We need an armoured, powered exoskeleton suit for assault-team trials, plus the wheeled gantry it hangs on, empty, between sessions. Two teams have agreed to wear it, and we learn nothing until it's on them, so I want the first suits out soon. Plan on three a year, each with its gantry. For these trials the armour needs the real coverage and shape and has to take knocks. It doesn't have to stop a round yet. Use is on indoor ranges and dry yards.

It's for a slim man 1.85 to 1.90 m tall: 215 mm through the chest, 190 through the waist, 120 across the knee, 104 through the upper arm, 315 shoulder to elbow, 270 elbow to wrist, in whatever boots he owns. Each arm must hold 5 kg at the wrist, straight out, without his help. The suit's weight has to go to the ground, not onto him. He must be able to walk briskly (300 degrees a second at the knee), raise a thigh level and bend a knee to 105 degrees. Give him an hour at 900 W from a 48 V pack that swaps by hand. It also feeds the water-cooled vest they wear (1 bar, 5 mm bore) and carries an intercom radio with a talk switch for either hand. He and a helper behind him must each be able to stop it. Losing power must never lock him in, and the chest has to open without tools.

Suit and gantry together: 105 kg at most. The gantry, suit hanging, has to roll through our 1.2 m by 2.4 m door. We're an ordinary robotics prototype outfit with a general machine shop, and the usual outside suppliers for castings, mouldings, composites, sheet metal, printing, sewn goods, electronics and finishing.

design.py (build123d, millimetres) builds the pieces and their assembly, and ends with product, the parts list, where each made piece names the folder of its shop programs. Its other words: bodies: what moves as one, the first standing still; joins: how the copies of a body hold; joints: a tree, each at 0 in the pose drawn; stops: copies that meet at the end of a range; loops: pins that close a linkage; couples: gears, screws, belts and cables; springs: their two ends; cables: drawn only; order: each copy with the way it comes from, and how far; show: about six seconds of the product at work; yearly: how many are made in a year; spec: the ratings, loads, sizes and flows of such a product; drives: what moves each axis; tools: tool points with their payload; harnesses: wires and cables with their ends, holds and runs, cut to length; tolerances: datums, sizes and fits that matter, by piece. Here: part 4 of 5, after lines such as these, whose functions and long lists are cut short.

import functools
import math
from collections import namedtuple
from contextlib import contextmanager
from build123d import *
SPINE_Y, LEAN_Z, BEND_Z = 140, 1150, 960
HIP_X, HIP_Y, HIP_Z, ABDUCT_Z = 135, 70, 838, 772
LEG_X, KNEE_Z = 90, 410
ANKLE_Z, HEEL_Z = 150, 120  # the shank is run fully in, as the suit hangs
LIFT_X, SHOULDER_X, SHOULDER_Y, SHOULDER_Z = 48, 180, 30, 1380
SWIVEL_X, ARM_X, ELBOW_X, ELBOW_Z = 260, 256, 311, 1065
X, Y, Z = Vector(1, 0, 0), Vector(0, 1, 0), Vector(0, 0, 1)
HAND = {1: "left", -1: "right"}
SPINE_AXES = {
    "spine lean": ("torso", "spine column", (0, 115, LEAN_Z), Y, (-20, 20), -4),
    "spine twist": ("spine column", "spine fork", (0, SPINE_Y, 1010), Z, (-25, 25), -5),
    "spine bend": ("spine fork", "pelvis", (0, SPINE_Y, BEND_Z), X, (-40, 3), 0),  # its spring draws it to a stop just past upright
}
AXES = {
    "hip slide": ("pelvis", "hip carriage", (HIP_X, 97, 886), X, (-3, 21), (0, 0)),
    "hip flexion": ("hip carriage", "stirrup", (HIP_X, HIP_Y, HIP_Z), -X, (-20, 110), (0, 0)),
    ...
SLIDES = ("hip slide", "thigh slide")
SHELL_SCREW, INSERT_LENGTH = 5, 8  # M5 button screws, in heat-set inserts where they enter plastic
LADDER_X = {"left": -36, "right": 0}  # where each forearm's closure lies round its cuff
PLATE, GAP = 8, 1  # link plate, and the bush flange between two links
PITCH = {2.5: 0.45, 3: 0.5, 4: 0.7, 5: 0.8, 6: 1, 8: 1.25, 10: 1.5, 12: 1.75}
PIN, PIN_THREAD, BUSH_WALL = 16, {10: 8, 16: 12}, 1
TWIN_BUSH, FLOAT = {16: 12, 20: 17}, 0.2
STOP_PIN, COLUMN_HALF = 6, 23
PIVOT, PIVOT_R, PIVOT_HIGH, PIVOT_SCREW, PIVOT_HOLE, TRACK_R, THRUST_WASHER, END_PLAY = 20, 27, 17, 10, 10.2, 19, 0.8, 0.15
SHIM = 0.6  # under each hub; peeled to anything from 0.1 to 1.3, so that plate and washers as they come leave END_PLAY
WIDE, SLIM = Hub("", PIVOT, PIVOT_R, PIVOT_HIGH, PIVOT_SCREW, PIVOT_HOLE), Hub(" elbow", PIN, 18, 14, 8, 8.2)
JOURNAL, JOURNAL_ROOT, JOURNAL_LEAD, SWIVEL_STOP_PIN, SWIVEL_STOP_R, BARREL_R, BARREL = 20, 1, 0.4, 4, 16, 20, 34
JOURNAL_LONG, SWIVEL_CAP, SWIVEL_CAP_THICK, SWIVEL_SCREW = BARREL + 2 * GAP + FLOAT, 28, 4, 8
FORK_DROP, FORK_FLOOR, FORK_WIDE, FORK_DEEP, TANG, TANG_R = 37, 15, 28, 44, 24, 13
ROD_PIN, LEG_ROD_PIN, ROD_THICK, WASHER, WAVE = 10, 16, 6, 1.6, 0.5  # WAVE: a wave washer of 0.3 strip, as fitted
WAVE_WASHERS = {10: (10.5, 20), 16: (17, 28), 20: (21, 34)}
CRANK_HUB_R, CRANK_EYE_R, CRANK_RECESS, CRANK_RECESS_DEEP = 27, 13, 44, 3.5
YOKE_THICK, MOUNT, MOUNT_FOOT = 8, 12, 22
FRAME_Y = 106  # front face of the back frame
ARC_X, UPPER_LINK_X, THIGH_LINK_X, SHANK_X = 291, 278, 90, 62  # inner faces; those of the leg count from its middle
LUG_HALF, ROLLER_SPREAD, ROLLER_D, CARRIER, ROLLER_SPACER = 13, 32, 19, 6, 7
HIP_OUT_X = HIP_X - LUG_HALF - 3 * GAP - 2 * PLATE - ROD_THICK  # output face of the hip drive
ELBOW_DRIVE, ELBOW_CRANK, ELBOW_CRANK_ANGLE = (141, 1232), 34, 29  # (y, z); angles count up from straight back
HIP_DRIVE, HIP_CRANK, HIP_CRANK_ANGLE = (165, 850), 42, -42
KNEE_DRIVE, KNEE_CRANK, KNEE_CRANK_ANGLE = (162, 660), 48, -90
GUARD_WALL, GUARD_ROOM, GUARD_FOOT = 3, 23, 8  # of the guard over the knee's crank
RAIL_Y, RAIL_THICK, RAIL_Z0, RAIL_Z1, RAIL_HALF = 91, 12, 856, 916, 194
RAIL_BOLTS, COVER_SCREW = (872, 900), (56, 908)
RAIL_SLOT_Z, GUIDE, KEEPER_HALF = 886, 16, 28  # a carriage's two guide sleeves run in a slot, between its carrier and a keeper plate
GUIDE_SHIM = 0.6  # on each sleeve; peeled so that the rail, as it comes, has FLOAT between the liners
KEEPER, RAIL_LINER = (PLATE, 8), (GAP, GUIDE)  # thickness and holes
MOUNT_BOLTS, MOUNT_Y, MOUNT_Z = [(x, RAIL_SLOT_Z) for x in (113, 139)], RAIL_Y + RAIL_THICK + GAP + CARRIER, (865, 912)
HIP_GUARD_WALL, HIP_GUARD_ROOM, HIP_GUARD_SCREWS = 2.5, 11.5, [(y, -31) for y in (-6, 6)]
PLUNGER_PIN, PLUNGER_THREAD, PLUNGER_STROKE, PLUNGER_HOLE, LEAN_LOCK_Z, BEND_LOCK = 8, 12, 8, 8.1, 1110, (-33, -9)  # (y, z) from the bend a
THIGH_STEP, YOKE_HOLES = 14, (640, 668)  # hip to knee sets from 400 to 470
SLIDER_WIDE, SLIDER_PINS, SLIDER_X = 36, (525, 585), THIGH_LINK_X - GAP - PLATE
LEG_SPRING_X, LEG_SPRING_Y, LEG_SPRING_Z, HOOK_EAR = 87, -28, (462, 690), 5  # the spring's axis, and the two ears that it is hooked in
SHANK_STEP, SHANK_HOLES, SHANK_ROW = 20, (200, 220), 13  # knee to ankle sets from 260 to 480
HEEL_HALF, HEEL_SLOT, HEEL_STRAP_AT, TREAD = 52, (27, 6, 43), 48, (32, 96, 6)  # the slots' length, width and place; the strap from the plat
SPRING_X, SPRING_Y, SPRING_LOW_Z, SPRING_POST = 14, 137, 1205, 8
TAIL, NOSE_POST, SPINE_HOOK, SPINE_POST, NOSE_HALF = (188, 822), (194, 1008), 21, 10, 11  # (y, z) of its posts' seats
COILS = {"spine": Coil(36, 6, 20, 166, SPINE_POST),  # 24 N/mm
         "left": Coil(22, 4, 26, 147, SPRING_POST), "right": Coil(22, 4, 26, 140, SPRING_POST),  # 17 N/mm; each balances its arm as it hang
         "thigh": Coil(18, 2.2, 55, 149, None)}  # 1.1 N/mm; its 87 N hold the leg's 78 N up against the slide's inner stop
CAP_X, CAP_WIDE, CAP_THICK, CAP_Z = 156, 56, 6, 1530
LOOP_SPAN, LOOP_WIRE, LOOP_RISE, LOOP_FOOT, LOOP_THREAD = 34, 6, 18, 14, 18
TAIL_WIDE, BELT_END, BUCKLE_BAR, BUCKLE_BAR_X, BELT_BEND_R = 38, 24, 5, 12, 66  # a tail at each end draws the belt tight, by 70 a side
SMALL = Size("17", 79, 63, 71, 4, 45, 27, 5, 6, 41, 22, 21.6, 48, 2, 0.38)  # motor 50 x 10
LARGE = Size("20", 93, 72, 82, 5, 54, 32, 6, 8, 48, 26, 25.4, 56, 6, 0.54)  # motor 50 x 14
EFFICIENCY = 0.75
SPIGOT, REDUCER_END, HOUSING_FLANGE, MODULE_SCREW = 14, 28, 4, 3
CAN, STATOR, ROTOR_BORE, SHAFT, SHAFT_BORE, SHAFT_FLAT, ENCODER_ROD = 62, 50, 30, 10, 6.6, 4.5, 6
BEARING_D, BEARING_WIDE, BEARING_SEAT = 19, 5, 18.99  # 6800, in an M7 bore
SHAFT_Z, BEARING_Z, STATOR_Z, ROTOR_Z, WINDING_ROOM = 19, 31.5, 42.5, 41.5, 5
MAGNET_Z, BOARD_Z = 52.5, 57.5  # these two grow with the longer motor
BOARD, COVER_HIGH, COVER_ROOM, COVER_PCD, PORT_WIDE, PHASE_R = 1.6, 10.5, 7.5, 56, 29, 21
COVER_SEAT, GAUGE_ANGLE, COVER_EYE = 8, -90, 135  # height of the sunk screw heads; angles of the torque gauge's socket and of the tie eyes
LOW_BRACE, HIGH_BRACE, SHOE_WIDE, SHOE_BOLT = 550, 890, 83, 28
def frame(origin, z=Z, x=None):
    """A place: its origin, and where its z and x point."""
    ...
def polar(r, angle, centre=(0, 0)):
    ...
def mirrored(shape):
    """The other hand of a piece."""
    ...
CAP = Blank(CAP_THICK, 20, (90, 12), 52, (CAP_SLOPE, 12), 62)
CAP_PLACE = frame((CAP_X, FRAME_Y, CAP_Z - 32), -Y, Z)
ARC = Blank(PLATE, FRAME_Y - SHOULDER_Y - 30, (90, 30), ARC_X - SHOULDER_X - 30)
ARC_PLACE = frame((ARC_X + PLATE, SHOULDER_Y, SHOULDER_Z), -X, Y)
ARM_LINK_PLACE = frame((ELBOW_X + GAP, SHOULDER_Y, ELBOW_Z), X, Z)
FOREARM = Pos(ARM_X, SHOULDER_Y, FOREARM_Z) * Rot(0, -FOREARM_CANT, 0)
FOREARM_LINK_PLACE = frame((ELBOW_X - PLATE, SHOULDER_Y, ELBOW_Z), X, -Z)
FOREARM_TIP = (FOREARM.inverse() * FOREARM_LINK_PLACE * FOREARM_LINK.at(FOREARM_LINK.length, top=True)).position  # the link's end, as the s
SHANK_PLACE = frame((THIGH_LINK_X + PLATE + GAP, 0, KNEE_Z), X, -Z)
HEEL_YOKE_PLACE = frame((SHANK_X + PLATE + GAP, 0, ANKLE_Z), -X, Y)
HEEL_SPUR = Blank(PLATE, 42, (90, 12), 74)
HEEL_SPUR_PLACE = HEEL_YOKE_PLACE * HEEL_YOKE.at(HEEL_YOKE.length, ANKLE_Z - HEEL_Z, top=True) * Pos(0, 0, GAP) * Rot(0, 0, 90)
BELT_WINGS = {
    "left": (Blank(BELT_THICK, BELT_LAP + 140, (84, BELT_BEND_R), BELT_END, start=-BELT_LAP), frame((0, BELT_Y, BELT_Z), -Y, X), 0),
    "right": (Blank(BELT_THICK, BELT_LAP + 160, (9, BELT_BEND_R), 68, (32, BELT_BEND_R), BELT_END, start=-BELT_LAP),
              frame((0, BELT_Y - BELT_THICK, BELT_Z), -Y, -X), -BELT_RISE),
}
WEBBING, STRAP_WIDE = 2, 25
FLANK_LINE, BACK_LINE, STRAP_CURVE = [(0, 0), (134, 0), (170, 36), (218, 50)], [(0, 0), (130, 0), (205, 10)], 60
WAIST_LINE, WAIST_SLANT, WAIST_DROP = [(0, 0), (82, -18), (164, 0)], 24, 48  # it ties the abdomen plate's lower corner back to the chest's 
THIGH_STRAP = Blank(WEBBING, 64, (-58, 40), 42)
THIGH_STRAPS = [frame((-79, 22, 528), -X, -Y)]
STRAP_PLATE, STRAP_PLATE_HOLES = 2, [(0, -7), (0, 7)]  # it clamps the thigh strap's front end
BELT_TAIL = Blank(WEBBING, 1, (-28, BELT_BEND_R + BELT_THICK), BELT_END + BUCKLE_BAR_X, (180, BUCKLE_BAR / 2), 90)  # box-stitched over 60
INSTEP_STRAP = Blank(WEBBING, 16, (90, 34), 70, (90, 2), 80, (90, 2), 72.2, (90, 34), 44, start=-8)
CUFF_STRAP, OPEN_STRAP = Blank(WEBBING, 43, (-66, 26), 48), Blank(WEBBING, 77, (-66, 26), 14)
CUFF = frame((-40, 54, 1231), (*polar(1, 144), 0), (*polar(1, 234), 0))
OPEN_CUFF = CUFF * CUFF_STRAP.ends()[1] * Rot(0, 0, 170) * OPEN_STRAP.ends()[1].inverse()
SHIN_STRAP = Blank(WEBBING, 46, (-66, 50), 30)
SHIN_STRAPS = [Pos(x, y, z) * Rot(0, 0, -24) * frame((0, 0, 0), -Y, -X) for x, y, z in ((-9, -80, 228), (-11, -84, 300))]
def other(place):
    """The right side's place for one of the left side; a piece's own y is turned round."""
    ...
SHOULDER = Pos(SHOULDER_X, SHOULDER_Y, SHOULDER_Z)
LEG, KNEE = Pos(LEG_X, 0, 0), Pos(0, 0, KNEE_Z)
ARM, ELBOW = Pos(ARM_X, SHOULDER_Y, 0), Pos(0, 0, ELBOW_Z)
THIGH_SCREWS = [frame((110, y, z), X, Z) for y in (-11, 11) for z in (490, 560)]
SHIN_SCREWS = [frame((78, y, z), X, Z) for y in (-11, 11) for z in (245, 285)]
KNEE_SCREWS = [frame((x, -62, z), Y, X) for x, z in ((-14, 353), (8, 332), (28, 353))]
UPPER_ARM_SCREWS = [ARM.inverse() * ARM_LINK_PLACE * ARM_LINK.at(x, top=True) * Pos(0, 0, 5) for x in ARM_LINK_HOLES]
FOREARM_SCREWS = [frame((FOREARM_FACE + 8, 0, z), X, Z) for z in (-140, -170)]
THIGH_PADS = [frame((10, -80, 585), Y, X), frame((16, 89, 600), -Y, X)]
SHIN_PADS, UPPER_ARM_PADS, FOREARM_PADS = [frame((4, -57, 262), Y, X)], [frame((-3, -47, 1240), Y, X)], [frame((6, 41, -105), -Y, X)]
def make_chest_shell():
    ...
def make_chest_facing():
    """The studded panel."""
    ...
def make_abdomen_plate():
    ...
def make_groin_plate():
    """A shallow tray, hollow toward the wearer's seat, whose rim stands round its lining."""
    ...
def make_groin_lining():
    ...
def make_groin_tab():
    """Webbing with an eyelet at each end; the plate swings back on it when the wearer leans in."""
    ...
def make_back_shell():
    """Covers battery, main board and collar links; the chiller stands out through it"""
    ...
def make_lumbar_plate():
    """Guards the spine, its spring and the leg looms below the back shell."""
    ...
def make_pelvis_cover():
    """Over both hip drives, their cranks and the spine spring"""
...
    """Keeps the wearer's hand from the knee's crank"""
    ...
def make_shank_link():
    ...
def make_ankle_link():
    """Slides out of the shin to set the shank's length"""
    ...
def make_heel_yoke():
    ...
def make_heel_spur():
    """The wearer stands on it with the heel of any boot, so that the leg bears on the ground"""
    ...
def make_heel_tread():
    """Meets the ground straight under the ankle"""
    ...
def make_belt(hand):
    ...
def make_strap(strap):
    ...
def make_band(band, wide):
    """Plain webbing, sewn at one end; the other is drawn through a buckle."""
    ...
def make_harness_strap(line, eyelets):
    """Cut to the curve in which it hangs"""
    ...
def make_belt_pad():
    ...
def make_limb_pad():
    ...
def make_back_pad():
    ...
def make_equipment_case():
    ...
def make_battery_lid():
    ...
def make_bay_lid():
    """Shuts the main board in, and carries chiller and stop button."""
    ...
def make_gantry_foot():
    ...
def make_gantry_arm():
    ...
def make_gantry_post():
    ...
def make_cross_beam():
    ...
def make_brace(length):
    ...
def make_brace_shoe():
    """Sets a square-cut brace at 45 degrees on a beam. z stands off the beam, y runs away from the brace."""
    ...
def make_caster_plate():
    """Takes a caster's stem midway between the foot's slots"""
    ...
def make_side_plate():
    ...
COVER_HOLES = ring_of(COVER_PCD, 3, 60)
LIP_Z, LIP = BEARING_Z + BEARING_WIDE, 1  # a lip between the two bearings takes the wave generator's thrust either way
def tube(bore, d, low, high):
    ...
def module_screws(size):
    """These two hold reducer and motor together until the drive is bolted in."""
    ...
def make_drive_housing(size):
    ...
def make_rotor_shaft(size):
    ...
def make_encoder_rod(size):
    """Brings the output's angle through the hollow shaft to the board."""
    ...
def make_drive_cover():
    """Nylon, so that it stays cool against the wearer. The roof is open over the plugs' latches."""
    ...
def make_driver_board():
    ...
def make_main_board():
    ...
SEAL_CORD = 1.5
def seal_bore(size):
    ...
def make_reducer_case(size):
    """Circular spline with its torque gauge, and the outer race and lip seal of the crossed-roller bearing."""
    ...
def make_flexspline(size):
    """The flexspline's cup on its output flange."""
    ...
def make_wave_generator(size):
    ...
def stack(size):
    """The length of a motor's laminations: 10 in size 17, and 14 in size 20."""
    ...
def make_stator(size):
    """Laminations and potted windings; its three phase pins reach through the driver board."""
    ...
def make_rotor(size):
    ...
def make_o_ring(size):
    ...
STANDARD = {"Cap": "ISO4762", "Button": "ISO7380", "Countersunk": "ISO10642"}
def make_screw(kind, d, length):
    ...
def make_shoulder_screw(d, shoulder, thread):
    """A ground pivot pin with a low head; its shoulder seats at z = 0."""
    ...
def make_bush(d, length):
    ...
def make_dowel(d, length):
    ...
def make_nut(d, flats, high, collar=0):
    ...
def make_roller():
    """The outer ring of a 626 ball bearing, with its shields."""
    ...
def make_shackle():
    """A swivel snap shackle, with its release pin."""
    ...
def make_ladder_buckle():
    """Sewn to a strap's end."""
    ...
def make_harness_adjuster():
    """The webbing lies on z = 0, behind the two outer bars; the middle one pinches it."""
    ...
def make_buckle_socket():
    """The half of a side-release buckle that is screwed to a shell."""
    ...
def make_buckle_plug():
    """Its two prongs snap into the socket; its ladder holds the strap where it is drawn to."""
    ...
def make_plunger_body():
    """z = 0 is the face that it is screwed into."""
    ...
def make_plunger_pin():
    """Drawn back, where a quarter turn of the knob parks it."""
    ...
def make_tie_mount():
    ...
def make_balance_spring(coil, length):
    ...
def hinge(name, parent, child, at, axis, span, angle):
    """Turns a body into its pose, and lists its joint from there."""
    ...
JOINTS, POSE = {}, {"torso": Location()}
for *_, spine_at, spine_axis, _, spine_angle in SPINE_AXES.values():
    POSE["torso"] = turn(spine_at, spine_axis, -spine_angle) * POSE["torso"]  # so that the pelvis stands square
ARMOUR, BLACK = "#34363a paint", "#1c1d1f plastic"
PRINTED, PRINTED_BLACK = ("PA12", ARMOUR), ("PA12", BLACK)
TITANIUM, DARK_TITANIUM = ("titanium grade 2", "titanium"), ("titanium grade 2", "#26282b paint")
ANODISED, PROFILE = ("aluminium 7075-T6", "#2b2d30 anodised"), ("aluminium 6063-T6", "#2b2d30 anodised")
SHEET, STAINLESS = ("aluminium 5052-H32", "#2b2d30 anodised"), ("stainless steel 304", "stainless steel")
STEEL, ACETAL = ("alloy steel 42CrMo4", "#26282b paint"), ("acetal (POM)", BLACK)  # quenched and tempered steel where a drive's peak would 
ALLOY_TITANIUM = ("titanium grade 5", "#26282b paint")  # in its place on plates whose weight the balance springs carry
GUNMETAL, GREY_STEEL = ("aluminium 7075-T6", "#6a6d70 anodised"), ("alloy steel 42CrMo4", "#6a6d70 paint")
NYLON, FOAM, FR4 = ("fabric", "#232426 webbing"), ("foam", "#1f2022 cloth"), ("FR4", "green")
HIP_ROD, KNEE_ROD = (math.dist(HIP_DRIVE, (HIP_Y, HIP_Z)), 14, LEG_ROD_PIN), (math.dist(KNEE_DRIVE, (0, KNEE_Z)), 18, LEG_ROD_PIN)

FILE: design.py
ELBOW_ROD = (math.dist(ELBOW_DRIVE, (SHOULDER_Y, ELBOW_Z)), 10, ROD_PIN)

# name: material and finish, the function that builds it, and its arguments
MADE = {
    "Chest shell": (PRINTED, make_chest_shell), "Chest facing": (("PA12", "#44474b paint"), make_chest_facing),
    "Abdomen plate": (PRINTED, make_abdomen_plate), "Groin plate": (PRINTED, make_groin_plate),
    "Back shell": (PRINTED, make_back_shell), "Lumbar plate": (PRINTED, make_lumbar_plate),
    "Pelvis cover": (PRINTED, make_pelvis_cover),
    "Latch bar": (STAINLESS, make_latch_bar), "Lifting loop": (("stainless steel 304", "#26282b paint"), make_lifting_loop),
    "Back frame": (ALLOY_TITANIUM, make_back_frame), "Thrust pad": (ACETAL, make_thrust_pad),

    "Thrust washer": (ACETAL, make_thrust_washer), "Pivot hub": (STEEL, make_pivot_hub), "Pivot hub elbow": (STEEL, make_pivot_hub, SLIM),
    "Thrust pad elbow": (ACETAL, make_thrust_pad, SLIM), "Thrust washer elbow": (ACETAL, make_thrust_washer, SLIM),
    "Upper arm link": (STEEL, make_upper_arm_link), "Elbow drive plate": (ALLOY_TITANIUM, make_elbow_drive_plate), "Dome hasp": (GUNMETAL, make_dome_hasp),
    **{f"Forearm shell {hand}": (PRINTED, make_forearm_shell, hand) for hand in LADDER_X},
    "Collar link": (TITANIUM, make_collar_link), "Shoulder arc": (STEEL, make_shoulder_arc),
    "Shoulder hanger": (STEEL, make_shoulder_hanger), "Arm barrel": (TITANIUM, make_arm_barrel), "Swivel cap": (STAINLESS, make_swivel_cap),
    "Elbow crank": (TITANIUM, make_crank, SMALL, ELBOW_CRANK), "Elbow rod": (DARK_TITANIUM, make_rod, *ELBOW_ROD),
    "Hip crank": (STEEL, make_leg_crank, HIP_CRANK), "Hip rod": (STEEL, make_rod, *HIP_ROD),
    "Knee crank": (STEEL, make_leg_crank, KNEE_CRANK), "Knee rod": (STEEL, make_rod, *KNEE_ROD),
    "Spine column": (STEEL, make_spine_column), "Spine fork": (STEEL, make_swivel_fork, True), "Spine lug": (DARK_TITANIUM, make_spine_lug),
    "Pelvic rail": (DARK_TITANIUM, make_pelvic_rail), "Roller carrier": (DARK_TITANIUM, make_roller_carrier), "Swivel fork": (STEEL, make_swivel_fork),
    "Carriage keeper": (STEEL, make_keeper, *KEEPER), "Rail liner": (ACETAL, make_keeper, *RAIL_LINER), "Belt spacer": (PRINTED_BLACK, make_belt_spacer),
    "Thigh slider": (STEEL, make_thigh_slider), "Thigh link": (STEEL, make_thigh_link), "Shank link": (STEEL, make_shank_link),
    "Ankle link": (STEEL, make_ankle_link), "Heel spur": (DARK_TITANIUM, make_heel_spur), "Heel tread": (("rubber", "black rubber"), make_heel_tread),
    **{f"Belt {hand}": (NYLON, make_belt, hand) for hand in BELT_WINGS}, "Groin tab": (NYLON, make_groin_tab),
    "Flank strap": (NYLON, make_harness_strap, FLANK_LINE, 1), "Back strap": (NYLON, make_harness_strap, BACK_LINE, 1),
    "Waist strap": (NYLON, make_harness_strap, WAIST_LINE, 2), "Strap plate": (SHEET, make_strap_plate),
    "Thigh strap": (NYLON, make_strap, THIGH_STRAP), "Shin strap": (NYLON, make_strap, SHIN_STRAP),
    "Cuff strap right": (NYLON, make_strap, CUFF_STRAP), "Cuff strap left": (NYLON, make_strap, OPEN_STRAP),
    "Belt tail": (NYLON, make_band, BELT_TAIL, TAIL_WIDE), "Instep strap": (NYLON, make_band, INSTEP_STRAP, STRAP_WIDE),
    "Belt pad": (FOAM, make_belt_pad), "Groin lining": (FOAM, make_groin_lining), "Back pad": (FOAM, make_back_pad), "Limb pad": (FOAM, make_limb_pad),
    "Equipment case": (PRINTED_BLACK, make_equipment_case), "Battery lid": (SHEET, make_battery_lid), "Bay lid": (SHEET, make_bay_lid),
    "Drive cover": (PRINTED_BLACK, make_drive_cover), "Driver board": (FR4, make_driver_board), "Main board": (FR4, make_main_board),
    **{f"Drive housing {size.name}": (ANODISED, make_drive_housing, size) for size in (SMALL, LARGE)},
    **{f"Rotor shaft {size.name}": (STAINLESS, make_rotor_shaft, size) for size in (SMALL, LARGE)},  # not magnetic, for the encoder
    **{f"Encoder rod {size.name}": (STAINLESS, make_encoder_rod, size) for size in (SMALL, LARGE)},
    "Gantry foot": (PROFILE, make_gantry_foot), "Gantry post": (PROFILE, make_gantry_post), "Gantry arm": (PROFILE, make_gantry_arm),
    "Cross beam": (PROFILE, make_cross_beam), "Low brace": (PROFILE, make_brace, LOW_BRACE), "High brace": (PROFILE, make_brace, HIGH_BRACE),
    "Brace shoe": (("aluminium 6061-T6", "#2b2d30 anodised"), make_brace_shoe), "Side plate": (SHEET, make_side_plate),
    "Caster plate": (("mild steel S235", "#26282b paint"), make_caster_plate),
}
# pieces of which the right one is the left one's mirror image
HANDED = {
    "Shoulder dome": (PRINTED, make_dome), "Dome buckle": (GUNMETAL, make_dome_buckle), "Latch plate": (PRINTED, make_latch_plate),
    "Upper arm shell": (PRINTED, make_upper_arm_shell), "Shoulder cap": (PRINTED, make_shoulder_cap),
    "Thigh shell": (PRINTED, make_thigh_shell), "Shin shell": (PRINTED, make_shin_shell), "Crank guard": (PRINTED, make_crank_guard),
    "Knee plate": (PRINTED, make_knee_plate), "Hip guard": (PRINTED_BLACK, make_hip_guard), "Stop guard": (PRINTED_BLACK, make_stop_guard),
    "Shoulder fitting": (("titanium grade 2", ARMOUR), make_shoulder_fitting),
    "Forearm link": (DARK_TITANIUM, make_forearm_link), "Hip mount": (ANODISED, make_hip_mount),
    "Stirrup": (STEEL, make_stirrup), "Thigh yoke": (GREY_STEEL, make_thigh_yoke), "Heel yoke": (STEEL, make_heel_yoke),
}
PIECES, SHAPES, PLACES, BODIES = {}, {}, {}, {"torso": []}
JOINS, ORDER, STOPS, LOOPS, COUPLES, DRIVES, SPRINGS, TOOLS, HARNESSES, GAUGES = [], [], [], [], [], [], [], [], [], []
BENCH = [ORDER]  # the lists of steps being written; a sub-assembly adds one
ACROSS = Rot(0, 0, 180)  # for a piece that is symmetric across its own x


def over(thick=PLATE):
    """For a flat piece, which serves the right side turned over."""
    return Pos(0, 0, thick) * Rot(180, 0, 0)


def made(name, look, build, *sizes):
    PIECES.setdefault(name, {"folder": name.lower().replace(" ", "_"), "material": look[0], "finish": look[1]})
    SHAPES[name] = lambda: build(*sizes)
    return name


def bought(name, title, build, *sizes, **facts):
    PIECES[name], SHAPES[name] = {"bought": title, **facts}, lambda: build(*sizes)
    return name


def lined_bush(d, grip):
    return bought(f"Bush {d}x{grip + GAP}", f"PTFE-lined flanged bush {d} x {d + 2} x {grip + GAP}", make_bush, d, grip + GAP,
                  material="phosphor bronze", finish="bronze")


def thread(d, start, end, male=False):
    return {"male": male, "d": d, "pitch": PITCH[d], "from": start, "to": end}


def join(first, second, how):
    JOINS.append([first, second, how])
    return first


def copies(name):
    shape = SHAPES[name]()
    return [place * shape for place in PLACES[name]]


class Side:
    """Puts pieces on the left side (1), or at the mirrored places of the right (-1), in the order of assembly."""

    def __init__(self, sign):
        self.sign, self.hand, self.found, self.ties = sign, HAND[sign], {}, {}

    def named(self, name):
        return name if name in ("gantry", "torso", "pelvis") or name.startswith("spine") else f"{self.hand} {name}"

    def place(self, link, place):
        return POSE.get(self.named(link), Location()) * (place if self.sign > 0 else other(place))

    def point(self, link, point):
        return self.place(link, Pos(point)).position

    def way(self, link, way):
        return Plane(self.place(link, frame((0, 0, 0), way))).z_dir

    def hinge(self, name, parent, child, at, axis, span=None, angle=0):
        at, s = Vector(at), self.sign
        way = Vector(axis.X, s * axis.Y, s * axis.Z) * (s if name in SLIDES else 1)
        hinge(*map(self.named, (name, parent, child)), (s * at.X, at.Y, at.Z), way, span, angle)
        if name in SLIDES:
            JOINTS[self.named(name)]["type"] = "slide"

    def put(self, name, link, place, way=None, travel=60, swap=Location(), **step):
        """way: where it comes from, its own z if not given. swap: how a piece is turned to serve the right side."""
        key = name
        if name in HANDED:
            look, build = HANDED[name]
            name = made(f"{name} {self.hand}", look, build if self.sign > 0 else lambda: mirrored(build()))
        elif name in MADE:
            made(name, *MADE[name])
        PLACES.setdefault(name, []).append(self.place(link, place) * (swap if self.sign < 0 else Location()))
        copy = self.found[key] = f"{name}-{len(PLACES[name])}"
        BODIES.setdefault("torso" if link == "gantry" else self.named(link), []).append(copy)
        if BENCH[-1] and not step:
            step = {"from": self.way(link, way or Plane(place).z_dir), "travel": travel}
        BENCH[-1].append({"put": [copy], **step})
        return copy

    def together(self, count=2):
        """The last copies are parts of one bought unit."""
        for _ in range(count - 1):
            last = BENCH[-1].pop()
            BENCH[-1][-1]["put"] += last["put"]

    @contextmanager
    def group(self, name, link, way, travel=60):
        name, steps = f"{name} {self.hand}", []
        BENCH.append(steps)
        yield
        BENCH.pop()
        BENCH[-1] += [{"group": name, "steps": steps}, {"put": [f"@{name}"], "from": self.way(link, way), "travel": travel}]

    def screws(self, kind, d, length, link, places, finish="blackened steel", **step):
        name = bought(f"{kind} screw M{d}x{length}", f"{STANDARD[kind]} M{d}x{length}", make_screw, kind, d, length, finish=finish)
        return [self.put(name, link, place, travel=length + 2, **step) for place in places]

    def inserts(self, host, link, places, d=SHELL_SCREW, length=INSERT_LENGTH):
        name = bought(f"Insert M{d}", f"INSERT M{d}x{length}", tube, d, d + 1, -length, 0)
        for place in places:
            join(self.put(name, link, place, travel=length + 2), host, "press")  # knurled, and melted in

    def on_washers(self, kind, d, length, link, places):
        """Screws with washers, on webbing and on the lips of a slot; places are on the work."""
        standard, bore, outer, thick = {5: ("ISO7093", 5.3, 15, 1), 8: ("ISO7089", 8.4, 16, WASHER), 10: ("ISO7089", 10.5, 20, 2)}[d]
        washer = bought(f"Washer M{d}", f"{standard} M{d}", tube, bore, outer, 0, thick, finish="blackened steel")
        for place in places:
            self.put(washer, link, place, travel=8)
        self.screws(kind, d, length, link, [place * Pos(0, 0, thick) for place in places])

    def dowel(self, host, link, place, d=STOP_PIN, length=16, sunk=PLATE, how="press"):
        name = bought(f"Dowel {d}x{length}", f"ISO8734 {d}x{length} hardened dowel", make_dowel, d, length,
                      material="bearing steel 100Cr6", finish="steel")
        return join(self.put(name, link, place * Pos(0, 0, -sunk), travel=length + 2), host, how)

    def bush(self, host, link, place, d=PIN, grip=PLATE):
        return join(self.put(lined_bush(d, grip), link, place, -Plane(place).z_dir, grip + 4), host, "press")

    def bushes(self, host, link, place, d, wide):
        """A flanged bush in each end of an eye."""
        for end in (place, place * over(wide + 2 * GAP)):
            self.bush(host, link, end, d, TWIN_BUSH[d] - GAP)

    def wave_washer(self, d, link, place, hub=None):
        (bore, outer), high = WAVE_WASHERS[d], THRUST_WASHER + END_PLAY if hub else WAVE
        name = bought(f"Wave washer {d}{hub.name if hub else ''}", f"wave spring washer {bore} x {outer} x 0.3, 1.5 high when free", tube, bore, outer, 0, high,
                      material="spring steel", finish="blackened steel")
        self.found["washer"] = self.put(name, link, place, travel=8)

    def seat_pivot(self, host, link, place, angle):
        """Both stop pins and the thrust pad of a wide pivot. Gives one pin."""
        stops = [self.dowel(host, link, place * Pos(p)) for p in stop_pins(angle)]
        self.put("Thrust pad", link, place * Rot(0, 0, angle), travel=10)
        return stops[0]

    def close_pivot(self, link, place, hub=WIDE):
        """Washers, shim, hub and screw of a pivot; place is the face that the hub seats on."""
        self.wave_washer(hub.d, link, place * Pos(0, 0, GAP + PLATE), hub)
        self.put(f"Thrust washer{hub.name}", link, place * Pos(0, 0, GAP + PLATE + END_PLAY), travel=8)
        shim = bought(f"Shim{hub.name}", f"laminated shim ring {hub.hole} x {hub.d - 0.8} x 1.3, peeled in layers of 0.05", tube, hub.hole, hub.d - 0.8, 0, SHIM,
                      material="stainless steel 304", finish="stainless steel")
        self.put(shim, link, place, travel=12)
        self.put(f"Pivot hub{hub.name}", link, place, travel=12)
        self.screws("Countersunk", hub.screw, (hub.high + PLATE) // 5 * 5, link, [place * Pos(0, 0, hub.high)])

    def ends(self, name, stops, lever):
        """The hard stops of a driven joint or a slide: the pin that its lever meets at each end."""
        joint = JOINTS[self.named(name)]
        STOPS.extend({"joint": joint["name"], "at": end, "between": [stop, lever]} for end, stop in zip(joint["range"], stops))

    def pads(self, shell, link, places):
        for place in places:
            join(self.put("Limb pad", link, place, travel=10), shell, "glue")

    def pin(self, host, link, place, d, shoulder):
        """The shoulder screw of a hinge; place is the face of host that it seats on."""
        small = PIN_THREAD[d]
        name = bought(f"Pivot pin {d}x{shoulder:g}", f"low-head shoulder screw {d} x {shoulder:g}, M{small}, hardened, ground to length",
                      make_shoulder_screw, d, shoulder, PLATE, material="alloy steel 42CrMo4", finish="steel",
                      threads=[thread(small, (0, 0, 0), (0, 0, -PLATE), True)])
        join(self.put(name, link, place, travel=shoulder + PLATE + 2), host, "glue")  # thread lock

    def rod_pin(self, host, link, place, d, grip=ROD_THICK):
        """A wave washer and the pin that hold a rod's eye on a crank, or a slider on its link."""
        self.wave_washer(d, link, place * Pos(0, 0, GAP + grip))
        self.pin(host, link, place, d, GAP + grip + WAVE)

    def tie_mount(self, name, host, link, place):
        """The lead will run along the place's x."""
        mount = bought("Tie mount", "adhesive cable tie mount 13 x 13", make_tie_mount, material="PA6", finish=BLACK)
        self.ties[name] = link, (place * Pos(0, 0, 6.8)).position, Plane(place).x_dir, join(self.put(mount, link, place, travel=8), host, "glue")

    def passive(self, name, *stop, rubs=None):
        """A joint without a drive; two pieces meet at each end of its range. rubs: a link so light that its wave washer holds it."""
        joint = JOINTS[self.named(name)]
        joint["holds_by"] = [self.found["washer"], rubs] if rubs else "load"  # the wearer moves and holds it, and it swings without him
        STOPS.extend({"joint": joint["name"], "at": end, "between": list(stop)} for end in joint["range"])


LEFT, RIGHT = SIDES = Side(1), Side(-1)


# ---------------------------------------------------------------- assembly of a drive
def across(x, y, z, angle=0, way=X):
    """A place in an upright fore-and-aft plane; its own x points angle degrees up from straight back."""
    return frame((x, y, z), way, (0, *polar(1, angle)))


def fit_drive(side, joint, size, ratio, peak, speed, fixed, seat, moving, face, output=None):
    """Builds a drive on the bench and bolts it to its ring. seat: its output face; face: the far side of the link that it turns.

    peak: the torque to which its driver limits the current. Near the ends of travel hips and knees get less, so that no rod pulls over 4.1 kN.
    """
    rotor, back, n = f"{joint} rotor", Plane(seat).z_dir, size.name
    rated, weight = int(size.torque * ratio * EFFICIENCY), 1.45 if size is LARGE else 1
    motor = f"frameless brushless motor 50 x {stack(size):g}, 48 V, {size.torque} N m"
    reducer = f"strain wave reducer size {n}, {ratio}:1, with crossed-roller bearing and torque gauge"
    steel = dict(material="alloy steel 42CrMo4", finish="steel")
    side.hinge(rotor, fixed, rotor, seat.position, AXES[joint][3])

    def fit_bearing(housing, z, way):
        outer = side.put(bought("Bearing outer ring", "BEARING 6800", tube, 13.1, BEARING_D, 0, BEARING_WIDE), fixed, seat * Pos(0, 0, z), way)
        inner = side.put(bought("Bearing inner ring", "BEARING 6800", tube, SHAFT, 12.9, 0, BEARING_WIDE), rotor, seat * Pos(0, 0, z))
        side.together()
        join(outer, housing, "press")
        return inner

    with side.group(f"{joint} drive", fixed, back, 14):
        housing = side.put(f"Drive housing {n}", fixed, seat)
        first = fit_bearing(housing, LIP_Z + LIP, back)
        stator = join(side.put(bought(f"Stator {n}", motor, make_stator, size, finish="copper", grams=62 + 6 * size.longer), fixed, seat), housing, "glue")
        with side.group(rotor, fixed, back):
            shaft = side.put(f"Rotor shaft {n}", rotor, seat)
            magnets = join(side.put(bought(f"Rotor {n}", motor, make_rotor, size, finish="steel", grams=22 + 2 * size.longer), rotor, seat, -back), shaft, "glue")
            ring = bought("Encoder ring", "20-pole ring magnet 21 x 14 x 2.5", tube, 14, 21, 0, 2.5, finish="nickel", grams=4)
            join(side.put(ring, rotor, seat * Pos(0, 0, MAGNET_Z + size.longer)), shaft, "glue")
        join(first, shaft, "press")  # on an anvil through the empty second seat
        join(fit_bearing(housing, BEARING_Z, -back), shaft, "press")  # by a sleeve that bears on both its rings
        wave = side.put(bought(f"Wave generator {n} {ratio}", reducer, make_wave_generator, size, grams=round(70 * weight), **steel), rotor, seat, -back)
        join(wave, shaft, "glue")
        side.put(bought("O-ring" if size is SMALL else "O-ring 20", f"ORING {seal_bore(size)}x{SEAL_CORD}", make_o_ring, size), fixed,
                 seat * Pos(0, 0, REDUCER_END - 0.6), -back)
        tapped = [thread(MODULE_SCREW, (*p, REDUCER_END), (*p, REDUCER_END - 8)) for p in module_screws(size)]
        case = side.put(bought(f"Reducer case {n} {ratio}", reducer, make_reducer_case, size, grams=round(440 * weight), threads=tapped, **steel), fixed, seat, -back)
        flange = face * Pos(0, 0, -PLATE) * Rot(180, 0, 0)
        tapped = [thread(size.out_bolt, (*p, 0), (*p, 11)) for p in output_bolts(size)]
        spline = side.put(bought(f"Flexspline {n} {ratio}", reducer, make_flexspline, size, grams=round(160 * weight), threads=tapped, **steel), moving, flange)
        side.together()
        side.screws("Cap", MODULE_SCREW, 10, fixed, [seat * Pos(*p, REDUCER_END + HOUSING_FLANGE) for p in module_screws(size)])
        rod = join(side.put(f"Encoder rod {n}", moving, flange), spline, "glue")
        join(side.put(bought("Encoder magnet", "MAGNET 6x2.5", tube, 0, 6, 0, 2.5), moving, flange * Pos(0, 0, MAGNET_Z + size.longer)), rod, "glue")
        rim = seat * Pos(0, 0, BOARD_Z + size.longer)
        side.found[joint] = join(side.put("Driver board", fixed, rim), stator, "solder")
        side.put("Drive cover", fixed, rim * Pos(0, 0, BOARD))
        side.screws("Cap", 2.5, 16, fixed, [rim * Pos(*p, BOARD + COVER_SEAT) for p in COVER_HOLES])
    side.screws("Cap", size.bolt, 30, fixed, [seat * Pos(*p, REDUCER_END + HOUSING_FLANGE) for p in flange_bolts(size)])
    GAUGES.append((side.named(joint), size, side.place(fixed, seat), case, side.found[joint]))
    COUPLES.append({"follows": side.named(rotor), "drive": side.named(output or joint), "ratio": -ratio, "between": [wave, spline], "unit": True})
    DRIVES.append({"joint": side.named(joint), "by": [stator, magnets], "rated": rated, "peak": peak, "speed": speed, "brake": False})


def bolt_output(side, size, link, face, sunk=0):
    places = [face * Pos(*p, -sunk) for p in output_bolts(size)]
    side.screws("Countersunk" if size is SMALL else "Button", size.out_bolt, 12 if sunk else 16, link, places)


def parallel_crank(side, joint, name, x, drive, throw, angle):
    """Hinges of a crank on a drive at (y, z), and of the rod from it to the joint's own crank. Gives both pins."""
    parent, child, at, axis, _, pose = AXES[joint]
    far, near, pose = polar(throw, angle, drive), polar(throw, angle, at[1:]), pose[side.sign < 0]
    side.hinge(f"{name} crank", parent, f"{name} crank", (x, *drive), axis, None, pose)
    side.hinge(f"{name} rod", f"{name} crank", f"{name} rod", (x, *far), axis, None, -pose)
    LOOPS.append({"between": [side.named(f"{name} rod"), side.named(child)], "at": side.point(child, (x, *near)), "axis": side.way(child, X)})
    return far, near, math.degrees(math.atan2(near[1] - far[1], near[0] - far[0]))


# ---------------------------------------------------------------- assembly of the frame
def fit_swivel_stops(side, host, link, swivel):
    """Both stop pins beside a journal. Gives one."""
    return [side.dowel(host, link, stop, SWIVEL_STOP_PIN, 14, 10) for stop in swivel_stops(swivel)][0]


def fit_fork(side, name, link, place, way):
    """Slides a fork over its tang and pins it."""
    fork = side.put(name, link, place, way, swap=ACROSS)
    side.pin(fork, link, place * FORK_SEAT, PIN, FORK_DEEP / 2 + FORK_GAP[1])
    side.found["swivel stop"] = fit_swivel_stops(side, fork, link, place * Pos(0, 0, -FORK_DROP))
    return fork


def fit_lock(joint, link, place):
    """An indexing plunger, which springs into its hole when that joint stands straight."""
    title, name = f"indexing plunger M{PLUNGER_THREAD} with {PLUNGER_PIN} mm hardened pin, spring and rest position", f"{joint} lock"
    bought("Plunger body", title, make_plunger_body, material="stainless steel 303", finish="blackened steel",
           threads=[thread(PLUNGER_THREAD, (0, 0, 0), (0, 0, -PLATE), True)])
    bought("Plunger pin", title, make_plunger_pin, finish=BLACK, grams=16)
    LEFT.hinge(name, link, name, place.position, -Plane(place).z_dir, (0, PLUNGER_STROKE))
    unit = [LEFT.put("Plunger body", link, place, travel=12), LEFT.put("Plunger pin", name, place)]
    LEFT.together()
    JOINTS[name].update(type="slide", holds_by=unit, after=JOINTS[joint]["after"] | {joint: -SPINE_AXES[joint][-1]})
    STOPS.extend({"joint": name, "at": end, "between": unit} for end in JOINTS[name]["range"])


def close_swivel(side, host, link, swivel, way=None):
    end = swivel * Pos(0, 0, -JOURNAL_LONG) * Rot(180, 0, 0)
    side.put("Swivel cap", link, end, way, 30)
    join(*side.screws("Button", SWIVEL_SCREW, 16, link, [end * Pos(0, 0, SWIVEL_CAP_THICK)]), host, "glue")  # thread lock


FORK_SEAT = frame((0, TANG / 2 + GAP, 0), -Y, X)
REAR = FRAME_Y + PLATE
LOOP = CAP_PLACE * CAP.at(LOOP_AT) * Rot(180, 0, 90)
SHACKLE_PLACE = LOOP * Pos(0, 0, LOOP_RISE + (LOOP_SPAN - LOOP_WIRE) / 2 - 3.05)


def fit_back_frame():
    back = LEFT.put("Back frame", "torso", frame((0, REAR, LEAN_Z), -Y, X))
    nut = bought("Thin nut M6", "ISO4035 M6", make_nut, 6, 10, 3.2, finish="blackened steel")
    lock_nut = bought("Lock nut M6", "ISO7040 M6", make_nut, 6, 10, 5.2, 1.8, finish="blackened steel")
    shackle = bought("Shackle", "swivel snap shackle 52 mm", make_shackle, material="stainless steel 316", finish="blackened steel")
    for side in SIDES:
        side.found["lift stop"] = side.seat_pivot(back, "torso", frame((LIFT_X, REAR, SHOULDER_Z), Y, Z), 0)
        side.tie_mount("blade", back, "torso", frame((98, REAR, 1288), Y, (-0.3, 0, -1)))
        side.tie_mount("waist", back, "torso", frame((76, REAR, 1218), Y, (-0.3, 0, -1)))
        side.put("Shoulder fitting", "torso", CAP_PLACE)
        side.screws("Button", 8, 14, "torso", [frame((x, FRAME_Y - CAP_THICK, z), -Y) for x, z in CAP_BOLTS])
        join(side.put("Shoulder cap", "torso", SHOULDER), side.found["Shoulder fitting"], "glue")
        with side.group("lifting loop", "torso", Z):
            loop = side.put("Lifting loop", "torso", LOOP)
            join(side.put(shackle, "torso", SHACKLE_PLACE, along=loop), loop, "linked")
            for way in (1, -1):
                side.put(nut, "torso", LOOP * Pos(way * LOOP_SPAN / 2, 0), -Z, 20)
        for way in (1, -1):
            side.put(lock_nut, "torso", LOOP * Pos(way * LOOP_SPAN / 2, 0, -CAP_THICK) * Rot(180, 0, 0), travel=12)
    LEFT.tie_mount("neck", back, "torso", frame((72, REAR, 1464), Y, (-1, 0, 1)))
    PIECES["Lifting loop"]["threads"] = [thread(6, (x, 0, -LOOP_FOOT), (x, 0, LOOP_THREAD - LOOP_FOOT), True) for x in (-LOOP_SPAN / 2, LOOP_SPAN / 2)]

def fit_spine():
    side, lean, swivel = LEFT, frame((0, REAR, LEAN_Z), Y, X), SPINE_SWIVEL * Rot(180, 0, 0)
    rear, eye = RAIL_Y + RAIL_THICK, frame((0, SPINE_Y, BEND_Z), -Z, Y)
    lean_stop = side.seat_pivot(side.found["Back frame"], "torso", lean, -90)
    with side.group("spine and pelvis", "spine column", Y, 30):
        side.put("Pelvic rail", "pelvis", frame((0, rear, RAIL_Z0), -Y, X))
        with side.group("spine lug", "pelvis", Y):
            lug = side.put("Spine lug", "pelvis", Pos(0, SPINE_Y, BEND_Z))
            side.bushes(lug, "pelvis", eye * FORK_SEAT, PIN, TANG)
        side.screws("Countersunk", 8, 25, "pelvis", [frame((0, RAIL_Y, z), -Y) for z in RAIL_BOLTS])
        fork = fit_fork(side, "Spine fork", "spine fork", eye, Z)
        side.passive("spine bend", fork, lug)
        fit_lock("spine bend", "spine fork", across(FORK_DEEP / 2, SPINE_Y + BEND_LOCK[0], BEND_Z + BEND_LOCK[1]))
        with side.group("spine column", "spine column", Z):
            column = side.put("Spine column", "spine column", SPINE_SWIVEL)
            side.bush(column, "spine column", lean, PIVOT)
            side.bushes(column, "spine column", SPINE_SWIVEL, JOURNAL, BARREL)
        close_swivel(side, fork, "spine fork", swivel)
        side.passive("spine twist", side.found["swivel stop"], column)
    side.close_pivot("torso", lean)
    side.passive("spine lean", lean_stop, column)
    fit_lock("spine lean", "spine column", frame((0, REAR + GAP + PLATE, LEAN_LOCK_Z), Y, X))
    fit_balance_spring(side, "spine", 0, *[(link, y, y + SPINE_HOOK, z) for link, (y, z) in (("pelvis", TAIL), ("spine column", NOSE_POST))])


def fit_hip(side):
    link, rear, cheek = "hip carriage", MOUNT_Y - CARRIER, HIP_X - LUG_HALF - GAP
    far, near, slope = parallel_crank(side, "hip flexion", "hip", HIP_OUT_X + PLATE, HIP_DRIVE, HIP_CRANK, HIP_CRANK_ANGLE)
    crank = across(HIP_OUT_X, *HIP_DRIVE, HIP_CRANK_ANGLE)
    far_pin, near_pin = across(HIP_OUT_X + PLATE, *far), across(cheek - PLATE, *near, way=-X)
    keeper = lambda y: frame((KEEPER_X, y, RAIL_SLOT_Z), -Y, X)
    side.put("Roller carrier", link, frame((HIP_X, MOUNT_Y, RAIL_Z0), -Y, X), Y, 40, over(CARRIER))
    side.put("Rail liner", link, keeper(rear), Z)
    grip = RAIL_THICK + 2 * GAP + FLOAT
    long = round(grip - GUIDE_SHIM, 1)
    sleeve = bought("Guide sleeve", f"bronze spacer sleeve 8.4 x {GUIDE} x {long}", tube, 8.4, GUIDE, 0, long, material="phosphor bronze", finish="bronze")
    shim = bought("Shim guide", "laminated shim ring 8.4 x 15 x 1.6, peeled in layers of 0.05", tube, 8.4, 15, 0, GUIDE_SHIM,
                  material="stainless steel 304", finish="stainless steel")
    guides = [side.put(sleeve, link, frame((x, rear, z), -Y), travel=20) for x, z in MOUNT_BOLTS]
    for x, z in MOUNT_BOLTS:
        side.put(shim, link, frame((x, rear - long, z), -Y), travel=20)
    side.put("Rail liner", link, keeper(rear - grip + GAP), travel=20)
    side.put("Carriage keeper", link, keeper(rear - grip), travel=20)
    side.ends("hip slide", guides, LEFT.found["Pelvic rail"])
    with side.group("hip drive", link, Y, 100):
        mount = side.put("Hip mount", link, MOUNT_PLACE)
        side.bushes(mount, link, across(cheek, HIP_Y, HIP_Z), PIN, 2 * LUG_HALF)
        side.tie_mount("hip", mount, link, frame((HIP_X + LUG_HALF, MOUNT_Y + 7, 884), X, -Z))
        stops = [side.dowel(mount, link, MOUNT_PLACE * Pos(p) * over(0)) for p in HIP_STOPS]
        fit_drive(side, "hip flexion", LARGE, 100, 107, 200, link, across(HIP_OUT_X, *HIP_DRIVE, HIP_PORT, -X),
                  "hip crank", crank * Pos(0, 0, PLATE), "hip crank")
        lever = side.put("Hip crank", "hip crank", crank)
        bolt_output(side, LARGE, "hip crank", crank * Pos(0, 0, PLATE), CRANK_RECESS_DEEP)
        side.ends("hip flexion", stops, lever)
        with side.group("hip rod", link, X):
            rod = side.put("Hip rod", "hip rod", across(HIP_OUT_X + PLATE + GAP, *far, slope))
            for pin in (far_pin, near_pin):
                side.bush(rod, "hip rod", pin, LEG_ROD_PIN, ROD_THICK)
        side.rod_pin(lever, "hip crank", far_pin, LEG_ROD_PIN)
    side.screws("Cap", 8, 50, link, [frame((x, MOUNT_Y + MOUNT_FOOT, z), Y) for x, z in MOUNT_BOLTS])
    with side.group("stirrup", "stirrup", -Z):
        stirrup, eye = side.put("Stirrup", "stirrup", HIP), Pos(HIP_X, HIP_Y, ABDUCT_Z) * ACROSS  # the pin's head lies away from the wearer
        side.bushes(stirrup, "stirrup", eye * FORK_SEAT, PIN, TANG)
    side.pin(stirrup, "stirrup", across(cheek, HIP_Y, HIP_Z, 180), PIN, 2 * (LUG_HALF + GAP) + PLATE)
    side.rod_pin(stirrup, "stirrup", near_pin, LEG_ROD_PIN)
    for way, name in ((1, "outer roller"), (-1, "inner roller")):
        stud = frame((HIP_X + way * ROLLER_SPREAD, rear, RAIL_Z0 - ROLLER_D / 2), -Y)
        seat = stud * Pos(0, 0, ROLLER_SPACER)
        side.hinge(name, link, name, seat.position, Y)
        side.put(bought("Roller spacer", f"spacer 6.2 x 10 x {ROLLER_SPACER}", tube, 6.2, 10, 0, ROLLER_SPACER, material="stainless steel 304"), link, stud, X * way, 25)
        side.put(bought("Roller inner ring", "BEARING 626", tube, 6, 10.2, 0, 6, finish="stainless steel"), link, seat, X * way, 25)
        roller = side.put(bought("Roller", "BEARING 626", make_roller, finish="stainless steel"), name, seat)
        side.together()
        side.screws("Button", 6, 20, link, [seat * Pos(0, 0, 6)], "stainless steel")
        COUPLES.append({"follows": side.named(name), "drive": side.named("hip slide"), "between": [roller, LEFT.found["Pelvic rail"]], "friction": True})
    side.put("Hip guard", "stirrup", HIP, -X, 16)
    side.screws("Button", 4, 14, "stirrup", [HIP * frame((cheek - HIP_X - PLATE - GUARD_FOOT, *p), -X) for p in HIP_GUARD_SCREWS],
                path=[side.way("stirrup", way) * far for way, far in ((-X, 24), (-Y, 80))])
    fork = fit_fork(side, "Swivel fork", "hip fork", eye, -Z)
    side.passive("hip abduction", fork, stirrup)


def fit_straps(side, shell, link, name, strap, places):
    """Each strap is screwed to the shell at one end, and is drawn tight and let go by hand at its buckle."""
    for half, build in (("Buckle socket", make_buckle_socket), ("Buckle plug", make_buckle_plug)):
        bought(half, f"side-release clip {half.lower()} 25 mm", build, material="acetal (POM)", finish=BLACK)
    for place in places:
        near, far = (LEG * place * end for end in strap.ends())
        clamps = [far * Pos(p) for p in STRAP_PLATE_HOLES] if strap is THIGH_STRAP else []
        side.inserts(shell, link, [near] if clamps else [near, far])
        side.inserts(shell, link, clamps, 4, 6)
        socket = side.put("Buckle socket", link, near)
        side.screws("Button", 5, 10, link, [near * Pos(0, 0, WEBBING)])
        plug = join(side.put("Buckle plug", link, near, Plane(near).x_dir, 22), socket, "snap")
        join(plug, side.put(name, link, near, in_place="threaded"), "clamp")
        if clamps:
            side.put("Strap plate", link, far * Pos(0, 0, WEBBING), travel=10)
            side.screws("Button", 4, 10, link, [clamp * Pos(0, 0, WEBBING + STRAP_PLATE) for clamp in clamps])
        else:
            side.on_washers("Button", 5, 10, link, [far * Pos(0, 0, WEBBING)])


def fit_knee(side):
    """Thigh and shank links, and the drive behind the thigh that works them through a parallel crank."""
    out = LEG_X + THIGH_LINK_X + PLATE + GAP
    far, near, slope = parallel_crank(side, "knee", "knee", out + PLATE, KNEE_DRIVE, KNEE_CRANK, KNEE_CRANK_ANGLE)
    pivot, crank = across(out, 0, KNEE_Z, KNEE_STOP, -X), across(out, *KNEE_DRIVE, KNEE_CRANK_ANGLE)
    link = side.put("Thigh link", "thigh", LEG * across(THIGH_LINK_X, 0, KNEE_Z), swap=over())
    side.bush(link, "thigh", pivot, PIVOT)
    fit_drive(side, "knee", LARGE, 100, 107, 300, "thigh", across(out, *KNEE_DRIVE, KNEE_PORT, -X), "knee crank", crank * Pos(0, 0, PLATE), "knee crank")
    lever = side.put("Knee crank", "knee crank", crank)
    bolt_output(side, LARGE, "knee crank", crank * Pos(0, 0, PLATE), CRANK_RECESS_DEEP)
    with side.group("shank link", "shank", X, 14):
        shank = side.put("Shank link", "shank", LEG * SHANK_PLACE)
        stop = side.seat_pivot(shank, "shank", pivot, 0)
    side.close_pivot("shank", pivot)
    side.ends("knee", [stop, stop], link)
    with side.group("knee rod", "thigh", X):
        rod = side.put("Knee rod", "knee rod", across(out + PLATE + GAP, *far, slope))
        for pin in (far, near):
            side.bush(rod, "knee rod", across(out + PLATE, *pin), LEG_ROD_PIN, ROD_THICK)
    side.rod_pin(lever, "knee crank", across(out + PLATE, *far), LEG_ROD_PIN)
    side.rod_pin(shank, "shank", across(out + PLATE, *near), LEG_ROD_PIN)
    guard = across(out - GAP, *KNEE_DRIVE)
    side.put("Crank guard", "thigh", guard, travel=30)
    side.on_washers("Button", SHELL_SCREW, 16, "thigh", [guard * Pos(*p, GUARD_FOOT) for p in GUARD_SCREWS])


def fit_thigh_slide(side):
    """The slider on the thigh link's two pins, and the spring that draws it in"""
    pins = [LEG * across(THIGH_LINK_X, 0, z, way=-X) for z in SLIDER_PINS]
    bushes = [side.put(lined_bush(ROD_PIN, PLATE), "thigh", pin, travel=10) for pin in pins]
    slider = side.put("Thigh slider", "thigh yoke", LEG * across(SLIDER_X, 0, KNEE_Z), -X, 20, over())
    for pin in pins:
        side.rod_pin(side.found["Thigh link"], "thigh", pin, ROD_PIN, PLATE)
    side.ends("thigh slide", bushes[::-1], slider)
    low, high = (LEG * frame((LEG_SPRING_X, LEG_SPRING_Y, z), Z, X) for z in LEG_SPRING_Z)
    SPRING_LENGTH["thigh"] = LEG_SPRING_Z[1] - LEG_SPRING_Z[0]
    name = made("Balance spring thigh", ("spring steel", "steel"), make_balance_spring, COILS["thigh"], SPRING_LENGTH["thigh"])
    ends = [[side.named(link), side.point(link, place.position)] for link, place in (("thigh", low), ("thigh yoke", high))]
    SPRINGS.append({"copy": side.put(name, "thigh", low, -Y, 30), "from": ends[0], "to": ends[1]})


def fit_binding(side, spur):
    """The tread under a heel spur, and the strap that ties it to the boot over the instep"""
    under = lambda back: LEG * HEEL_SPUR_PLACE * HEEL_SPUR.at(HEEL_SPUR.length - back) * over(0)
    join(side.put("Heel tread", "heel", under(TREAD[0] / 2 + 1), travel=10), spur, "glue")
    rise = INSTEP_STRAP.at(INSTEP_STRAP.bends[2][0], top=True).position.Z
    crown = under(HEEL_STRAP_AT) * Pos(0, 0, -rise) * Rot(0, 0, 90)
    strap = join(side.put("Instep strap", "heel", crown, in_place="threaded"), spur, "glue")
    join(side.put(ladder_buckle(), "heel", crown * INSTEP_STRAP.at(INSTEP_STRAP.length - 35) * over(0), -Y, 40), strap, "sew")


def ladder_buckle():
    return bought("Ladder buckle", "ladder-lock buckle 25 mm", make_ladder_buckle, material="acetal (POM)", finish=BLACK)


def fit_harness_strap(side, name, place, at):
    """A trunk's strap, threaded through its adjuster."""
    clip = bought("Harness adjuster", "steel three-bar slide clip for 25 mm webbing", make_harness_adjuster, material="stainless steel 304", finish="steel")
    with side.group(name.lower(), "torso", Plane(place).z_dir, 10):
        join(side.put(clip, "torso", place * at), side.put(name, "torso", place, swap=over(WEBBING), in_place="threaded"), "clamp")


def fit_leg(side):
    swivel, ankle = LEG * HIP_SWIVEL, LEG * across(SHANK_X, 0, ANKLE_Z)
    heel = LEG * HEEL_SPUR_PLACE * Rot(180, 0, 0)
    with side.group("thigh yoke", "thigh yoke", -Z):
        yoke = side.put("Thigh yoke", "thigh yoke", swivel)
        side.bushes(yoke, "thigh yoke", swivel * over(0), JOURNAL, BARREL)
        side.on_washers("Button", SHELL_SCREW, 8, "thigh yoke", [swivel * OIL_HOLE])
    close_swivel(side, side.found["Swivel fork"], "hip fork", swivel)
    side.passive("hip rotation", side.found["swivel stop"], yoke)
    with side.group("leg", "thigh", -Z, 50):
        fit_knee(side)
        fit_thigh_slide(side)
        slider = side.put("Ankle link", "shank", ankle * Pos(0, 0, -PLATE), -X, swap=over())
        side.screws("Button", 6, 16, "shank", [LEG * across(SHANK_X - PLATE, 0, z, way=-X) for z in SHANK_HOLES])
        with side.group("thigh armour", "thigh", Z, 290):
            shell = side.put("Thigh shell", "thigh", LEG * KNEE)
            fit_straps(side, shell, "thigh", "Thigh strap", THIGH_STRAP, THIGH_STRAPS)
            side.pads(shell, "thigh", [LEG * place for place in THIGH_PADS])
        side.on_washers("Button", 5, 20, "thigh", [LEG * place for place in THIGH_SCREWS])
        with side.group("shin armour", "shank", -Z, 240):
            shell = side.put("Shin shell", "shank", LEG * KNEE)
            fit_straps(side, shell, "shank", "Shin strap", SHIN_STRAP, SHIN_STRAPS)
            side.pads(shell, "shank", [LEG * place for place in SHIN_PADS])
            with side.group("knee plate", "shank", -Y):
                plate = side.put("Knee plate", "shank", LEG * KNEE)
                side.inserts(plate, "shank", [LEG * place * Pos(0, 0, -20) for place in KNEE_SCREWS])
            side.screws("Button", 5, 25, "shank", [LEG * place for place in KNEE_SCREWS])
        side.on_washers("Button", 5, 16, "shank", [LEG * place for place in SHIN_SCREWS])
        stop = side.seat_pivot(slider, "shank", ankle, 90)
        with side.group("heel", "heel yoke", X, 14):
            yoke = side.put("Heel yoke", "heel yoke", LEG * HEEL_YOKE_PLACE)
            for pivot in (ankle, heel):
                side.bush(yoke, "heel yoke", pivot, PIVOT)
            with side.group("heel spur", "heel", -Y, 14):
                spur = side.put("Heel spur", "heel", LEG * HEEL_SPUR_PLACE)
                roll_stop = side.seat_pivot(spur, "heel", heel, 0)
            side.close_pivot("heel", heel)
            side.passive("ankle roll", roll_stop, yoke, rubs=yoke)
        side.close_pivot("shank", ankle)
        side.passive("ankle flexion", stop, yoke, rubs=yoke)
        fit_binding(side, spur)
    side.screws("Button", 8, 16, "thigh yoke", [LEG * across(SLIDER_X - YOKE_THICK, 0, z, way=-X) for z in YOKE_HOLES])


def fit_cuff(side, link):
    """The strap that closes the inner side of an upper arm's shell, and lifts the arm when the shoulder abducts."""
    rear, front = (ARM * CUFF * end for end in CUFF_STRAP.ends())
    side.inserts(side.found["Upper arm shell"], link, [front, rear])
    socket, end = side.put("Buckle socket", link, rear, travel=10), rear if side is RIGHT else ARM * OPEN_CUFF
    side.screws("Button", 5, 10, link, [rear * Pos(0, 0, WEBBING)])
    if side is RIGHT:
        plug = join(side.put("Buckle plug", link, end, Plane(end).x_dir, 22), socket, "snap")
    strap = side.put(f"Cuff strap {side.hand}", link, end, in_place="threaded")
    side.on_washers("Button", 5, 10, link, [front * Pos(0, 0, WEBBING)])
    if side is LEFT:
        plug = side.put("Buckle plug", link, end, -Plane(end).x_dir, 22)
    join(plug, strap, "clamp")


def fit_upper_arm(side):
    """The upper link of the elbow, and the drive behind the arm, whose rod runs down behind that link."""
    out = UPPER_LINK_X + PLATE + GAP
    far, near, slope = parallel_crank(side, "elbow", "elbow", out + PLATE, ELBOW_DRIVE, ELBOW_CRANK, ELBOW_CRANK_ANGLE)
    ring, crank = across(UPPER_LINK_X, *ELBOW_DRIVE), across(out, *ELBOW_DRIVE, ELBOW_CRANK_ANGLE)
    far_pin, near_pin = across(out + PLATE, *far), across(ELBOW_X - PLATE, *near, way=-X)
    plate = side.put("Elbow drive plate", "upper arm", ring, swap=over())
    stops = [side.dowel(plate, "upper arm", ring * Pos(*p, PLATE)) for p in ELBOW_STOPS]
    with side.group("arm barrel", "upper arm", -X):
        barrel = side.put("Arm barrel", "upper arm", ARM_SWIVEL)
        side.bushes(barrel, "upper arm", ARM_SWIVEL * over(0), JOURNAL, BARREL)
    with side.group("upper arm link", "upper arm", X):
        link = side.put("Upper arm link", "upper arm", ARM_LINK_PLACE)
        side.bush(link, "upper arm", across(ELBOW_X, SHOULDER_Y, ELBOW_Z))
    side.screws("Countersunk", 5, 25, "upper arm", [across(UPPER_LINK_X + 2 * PLATE, *p) for p in BLOCK_HOLES])
    for p in ARM_DOWELS:
        join(side.dowel(plate, "upper arm", across(UPPER_LINK_X + PLATE, *p)), link, "press")
    fit_drive(side, "elbow", SMALL, 100, 40, 180, "upper arm", across(out, *ELBOW_DRIVE, ELBOW_PORT, -X), "elbow crank", crank * Pos(0, 0, PLATE), "elbow crank")
    lever = side.put("Elbow crank", "elbow crank", crank)
    bolt_output(side, SMALL, "elbow crank", crank * Pos(0, 0, PLATE))
    side.ends("elbow", stops, lever)
    with side.group("elbow rod", "upper arm", X, 6):
        rod = side.put("Elbow rod", "elbow rod", across(out + PLATE + GAP, *far, slope))
        for pin in (far_pin, near_pin):
            side.bush(rod, "elbow rod", pin, ROD_PIN, ROD_THICK)
    side.rod_pin(lever, "elbow crank", far_pin, ROD_PIN)
    with side.group("upper arm armour", "upper arm", X, 120):
        shell = side.put("Upper arm shell", "upper arm", ARM * ELBOW)
        side.pads(shell, "upper arm", [ARM * place for place in UPPER_ARM_PADS])
    fit_cuff(side, "upper arm")
    side.screws("Button", 5, 12, "upper arm", [ARM * place for place in UPPER_ARM_SCREWS])
    return near_pin


def fit_forearm(side, crank_pin):
    elbow = across(ELBOW_X, SHOULDER_Y, ELBOW_Z)
    side.put("Thrust pad elbow", "forearm", elbow, path=[side.way("forearm", way) * far for way, far in ((-X, 3), (-Z, 60))])
    lever = side.put("Forearm link", "forearm", FOREARM_LINK_PLACE, -Z)
    side.close_pivot("forearm", elbow, SLIM)
    side.rod_pin(lever, "forearm", crank_pin, ROD_PIN)
    shell = side.put(f"Forearm shell {side.hand}", "forearm", FOREARM, -Plane(FOREARM).z_dir, 230)
    side.screws("Button", 5, 16, "forearm", [FOREARM * place for place in FOREARM_SCREWS])
    side.pads(shell, "forearm", [FOREARM * place for place in FOREARM_PADS])
    TOOLS.append({"on": lever, "at": side.point("forearm", (FOREARM * Pos(FOREARM_TIP)).position), "payload_kg": 5})


def fit_arm(side):
    lift = frame((LIFT_X, REAR, SHOULDER_Z), Y, X)
    port = polar(1, COLLAR_PORT)
    arc_hub, hanger_hub = ARC_PLACE * ARC.at(ARC.length, top=True), across(ARC_X + 2 * PLATE + GAP, SHOULDER_Y, SHOULDER_Z, 90)
    with side.group("shoulder", "collar", Y, 14):
        collar = side.put("Collar link", "collar", frame((LIFT_X, REAR + GAP + PLATE, SHOULDER_Z), -Y, X), swap=over())
        side.bush(collar, "collar", lift, PIVOT)
        stops = [side.dowel(collar, "collar", frame((SHOULDER_X + x, REAR + GAP, SHOULDER_Z + z), -Y)) for x, z in ABDUCTION_STOPS]
        fit_drive(side, "shoulder abduction", LARGE, 100, 107, 150, "collar", frame((SHOULDER_X, REAR, SHOULDER_Z), Y, (port[0], 0, port[1])), "shoulder arc", arc_hub)
        arc = side.put("Shoulder arc", "shoulder arc", ARC_PLACE, -Y)
        side.ends("shoulder abduction", stops, arc)
        stops = [side.dowel(arc, "shoulder arc", across(ARC_X + PLATE, SHOULDER_Y + y, SHOULDER_Z + z), length=12) for y, z in FLEXION_STOPS]
        side.tie_mount("arc", arc, "shoulder arc", frame((236, FRAME_Y, SHOULDER_Z - 4), -Y, Z))
        bolt_output(side, LARGE, "shoulder arc", arc_hub)
        guard = frame((SHOULDER_X, REAR + GAP, SHOULDER_Z), -Y, X)
        side.put("Stop guard", "collar", guard, travel=26)
        side.screws("Button", 4, 14, "collar", [guard * Pos(*p, GUARD_FOOT) for p in STOP_GUARD_SCREWS])
        fit_drive(side, "shoulder flexion", SMALL, 120, 70, 150, "shoulder arc", across(ARC_X + PLATE + GAP, SHOULDER_Y, SHOULDER_Z, SHOULDER_PORT, -X),
                  "shoulder hanger", hanger_hub)
        side.found["shoulder cover"] = side.found["Drive cover"]
        with side.group("shoulder hanger", "shoulder hanger", X):
            hanger = side.put("Shoulder hanger", "shoulder hanger", ARM_SWIVEL)
            swivel_stop = fit_swivel_stops(side, hanger, "shoulder hanger", ARM_SWIVEL)
        bolt_output(side, SMALL, "shoulder hanger", hanger_hub)
        side.ends("shoulder flexion", stops, hanger)
    side.close_pivot("torso", lift)
    side.passive("shoulder lift", side.found["lift stop"], collar)
    with side.group("upper arm", "upper arm", -Z):
        crank_pin = fit_upper_arm(side)
    close_swivel(side, hanger, "shoulder hanger", ARM_SWIVEL, -X)
    side.passive("shoulder rotation", swivel_stop, side.found["Arm barrel"])
    fit_forearm(side, crank_pin)
    fit_balance_spring(side, side.hand, SPRING_X, ("torso", REAR, SPRING_Y, SPRING_LOW_Z), ("collar", REAR + GAP + PLATE, SPRING_Y, SHOULDER_Z))
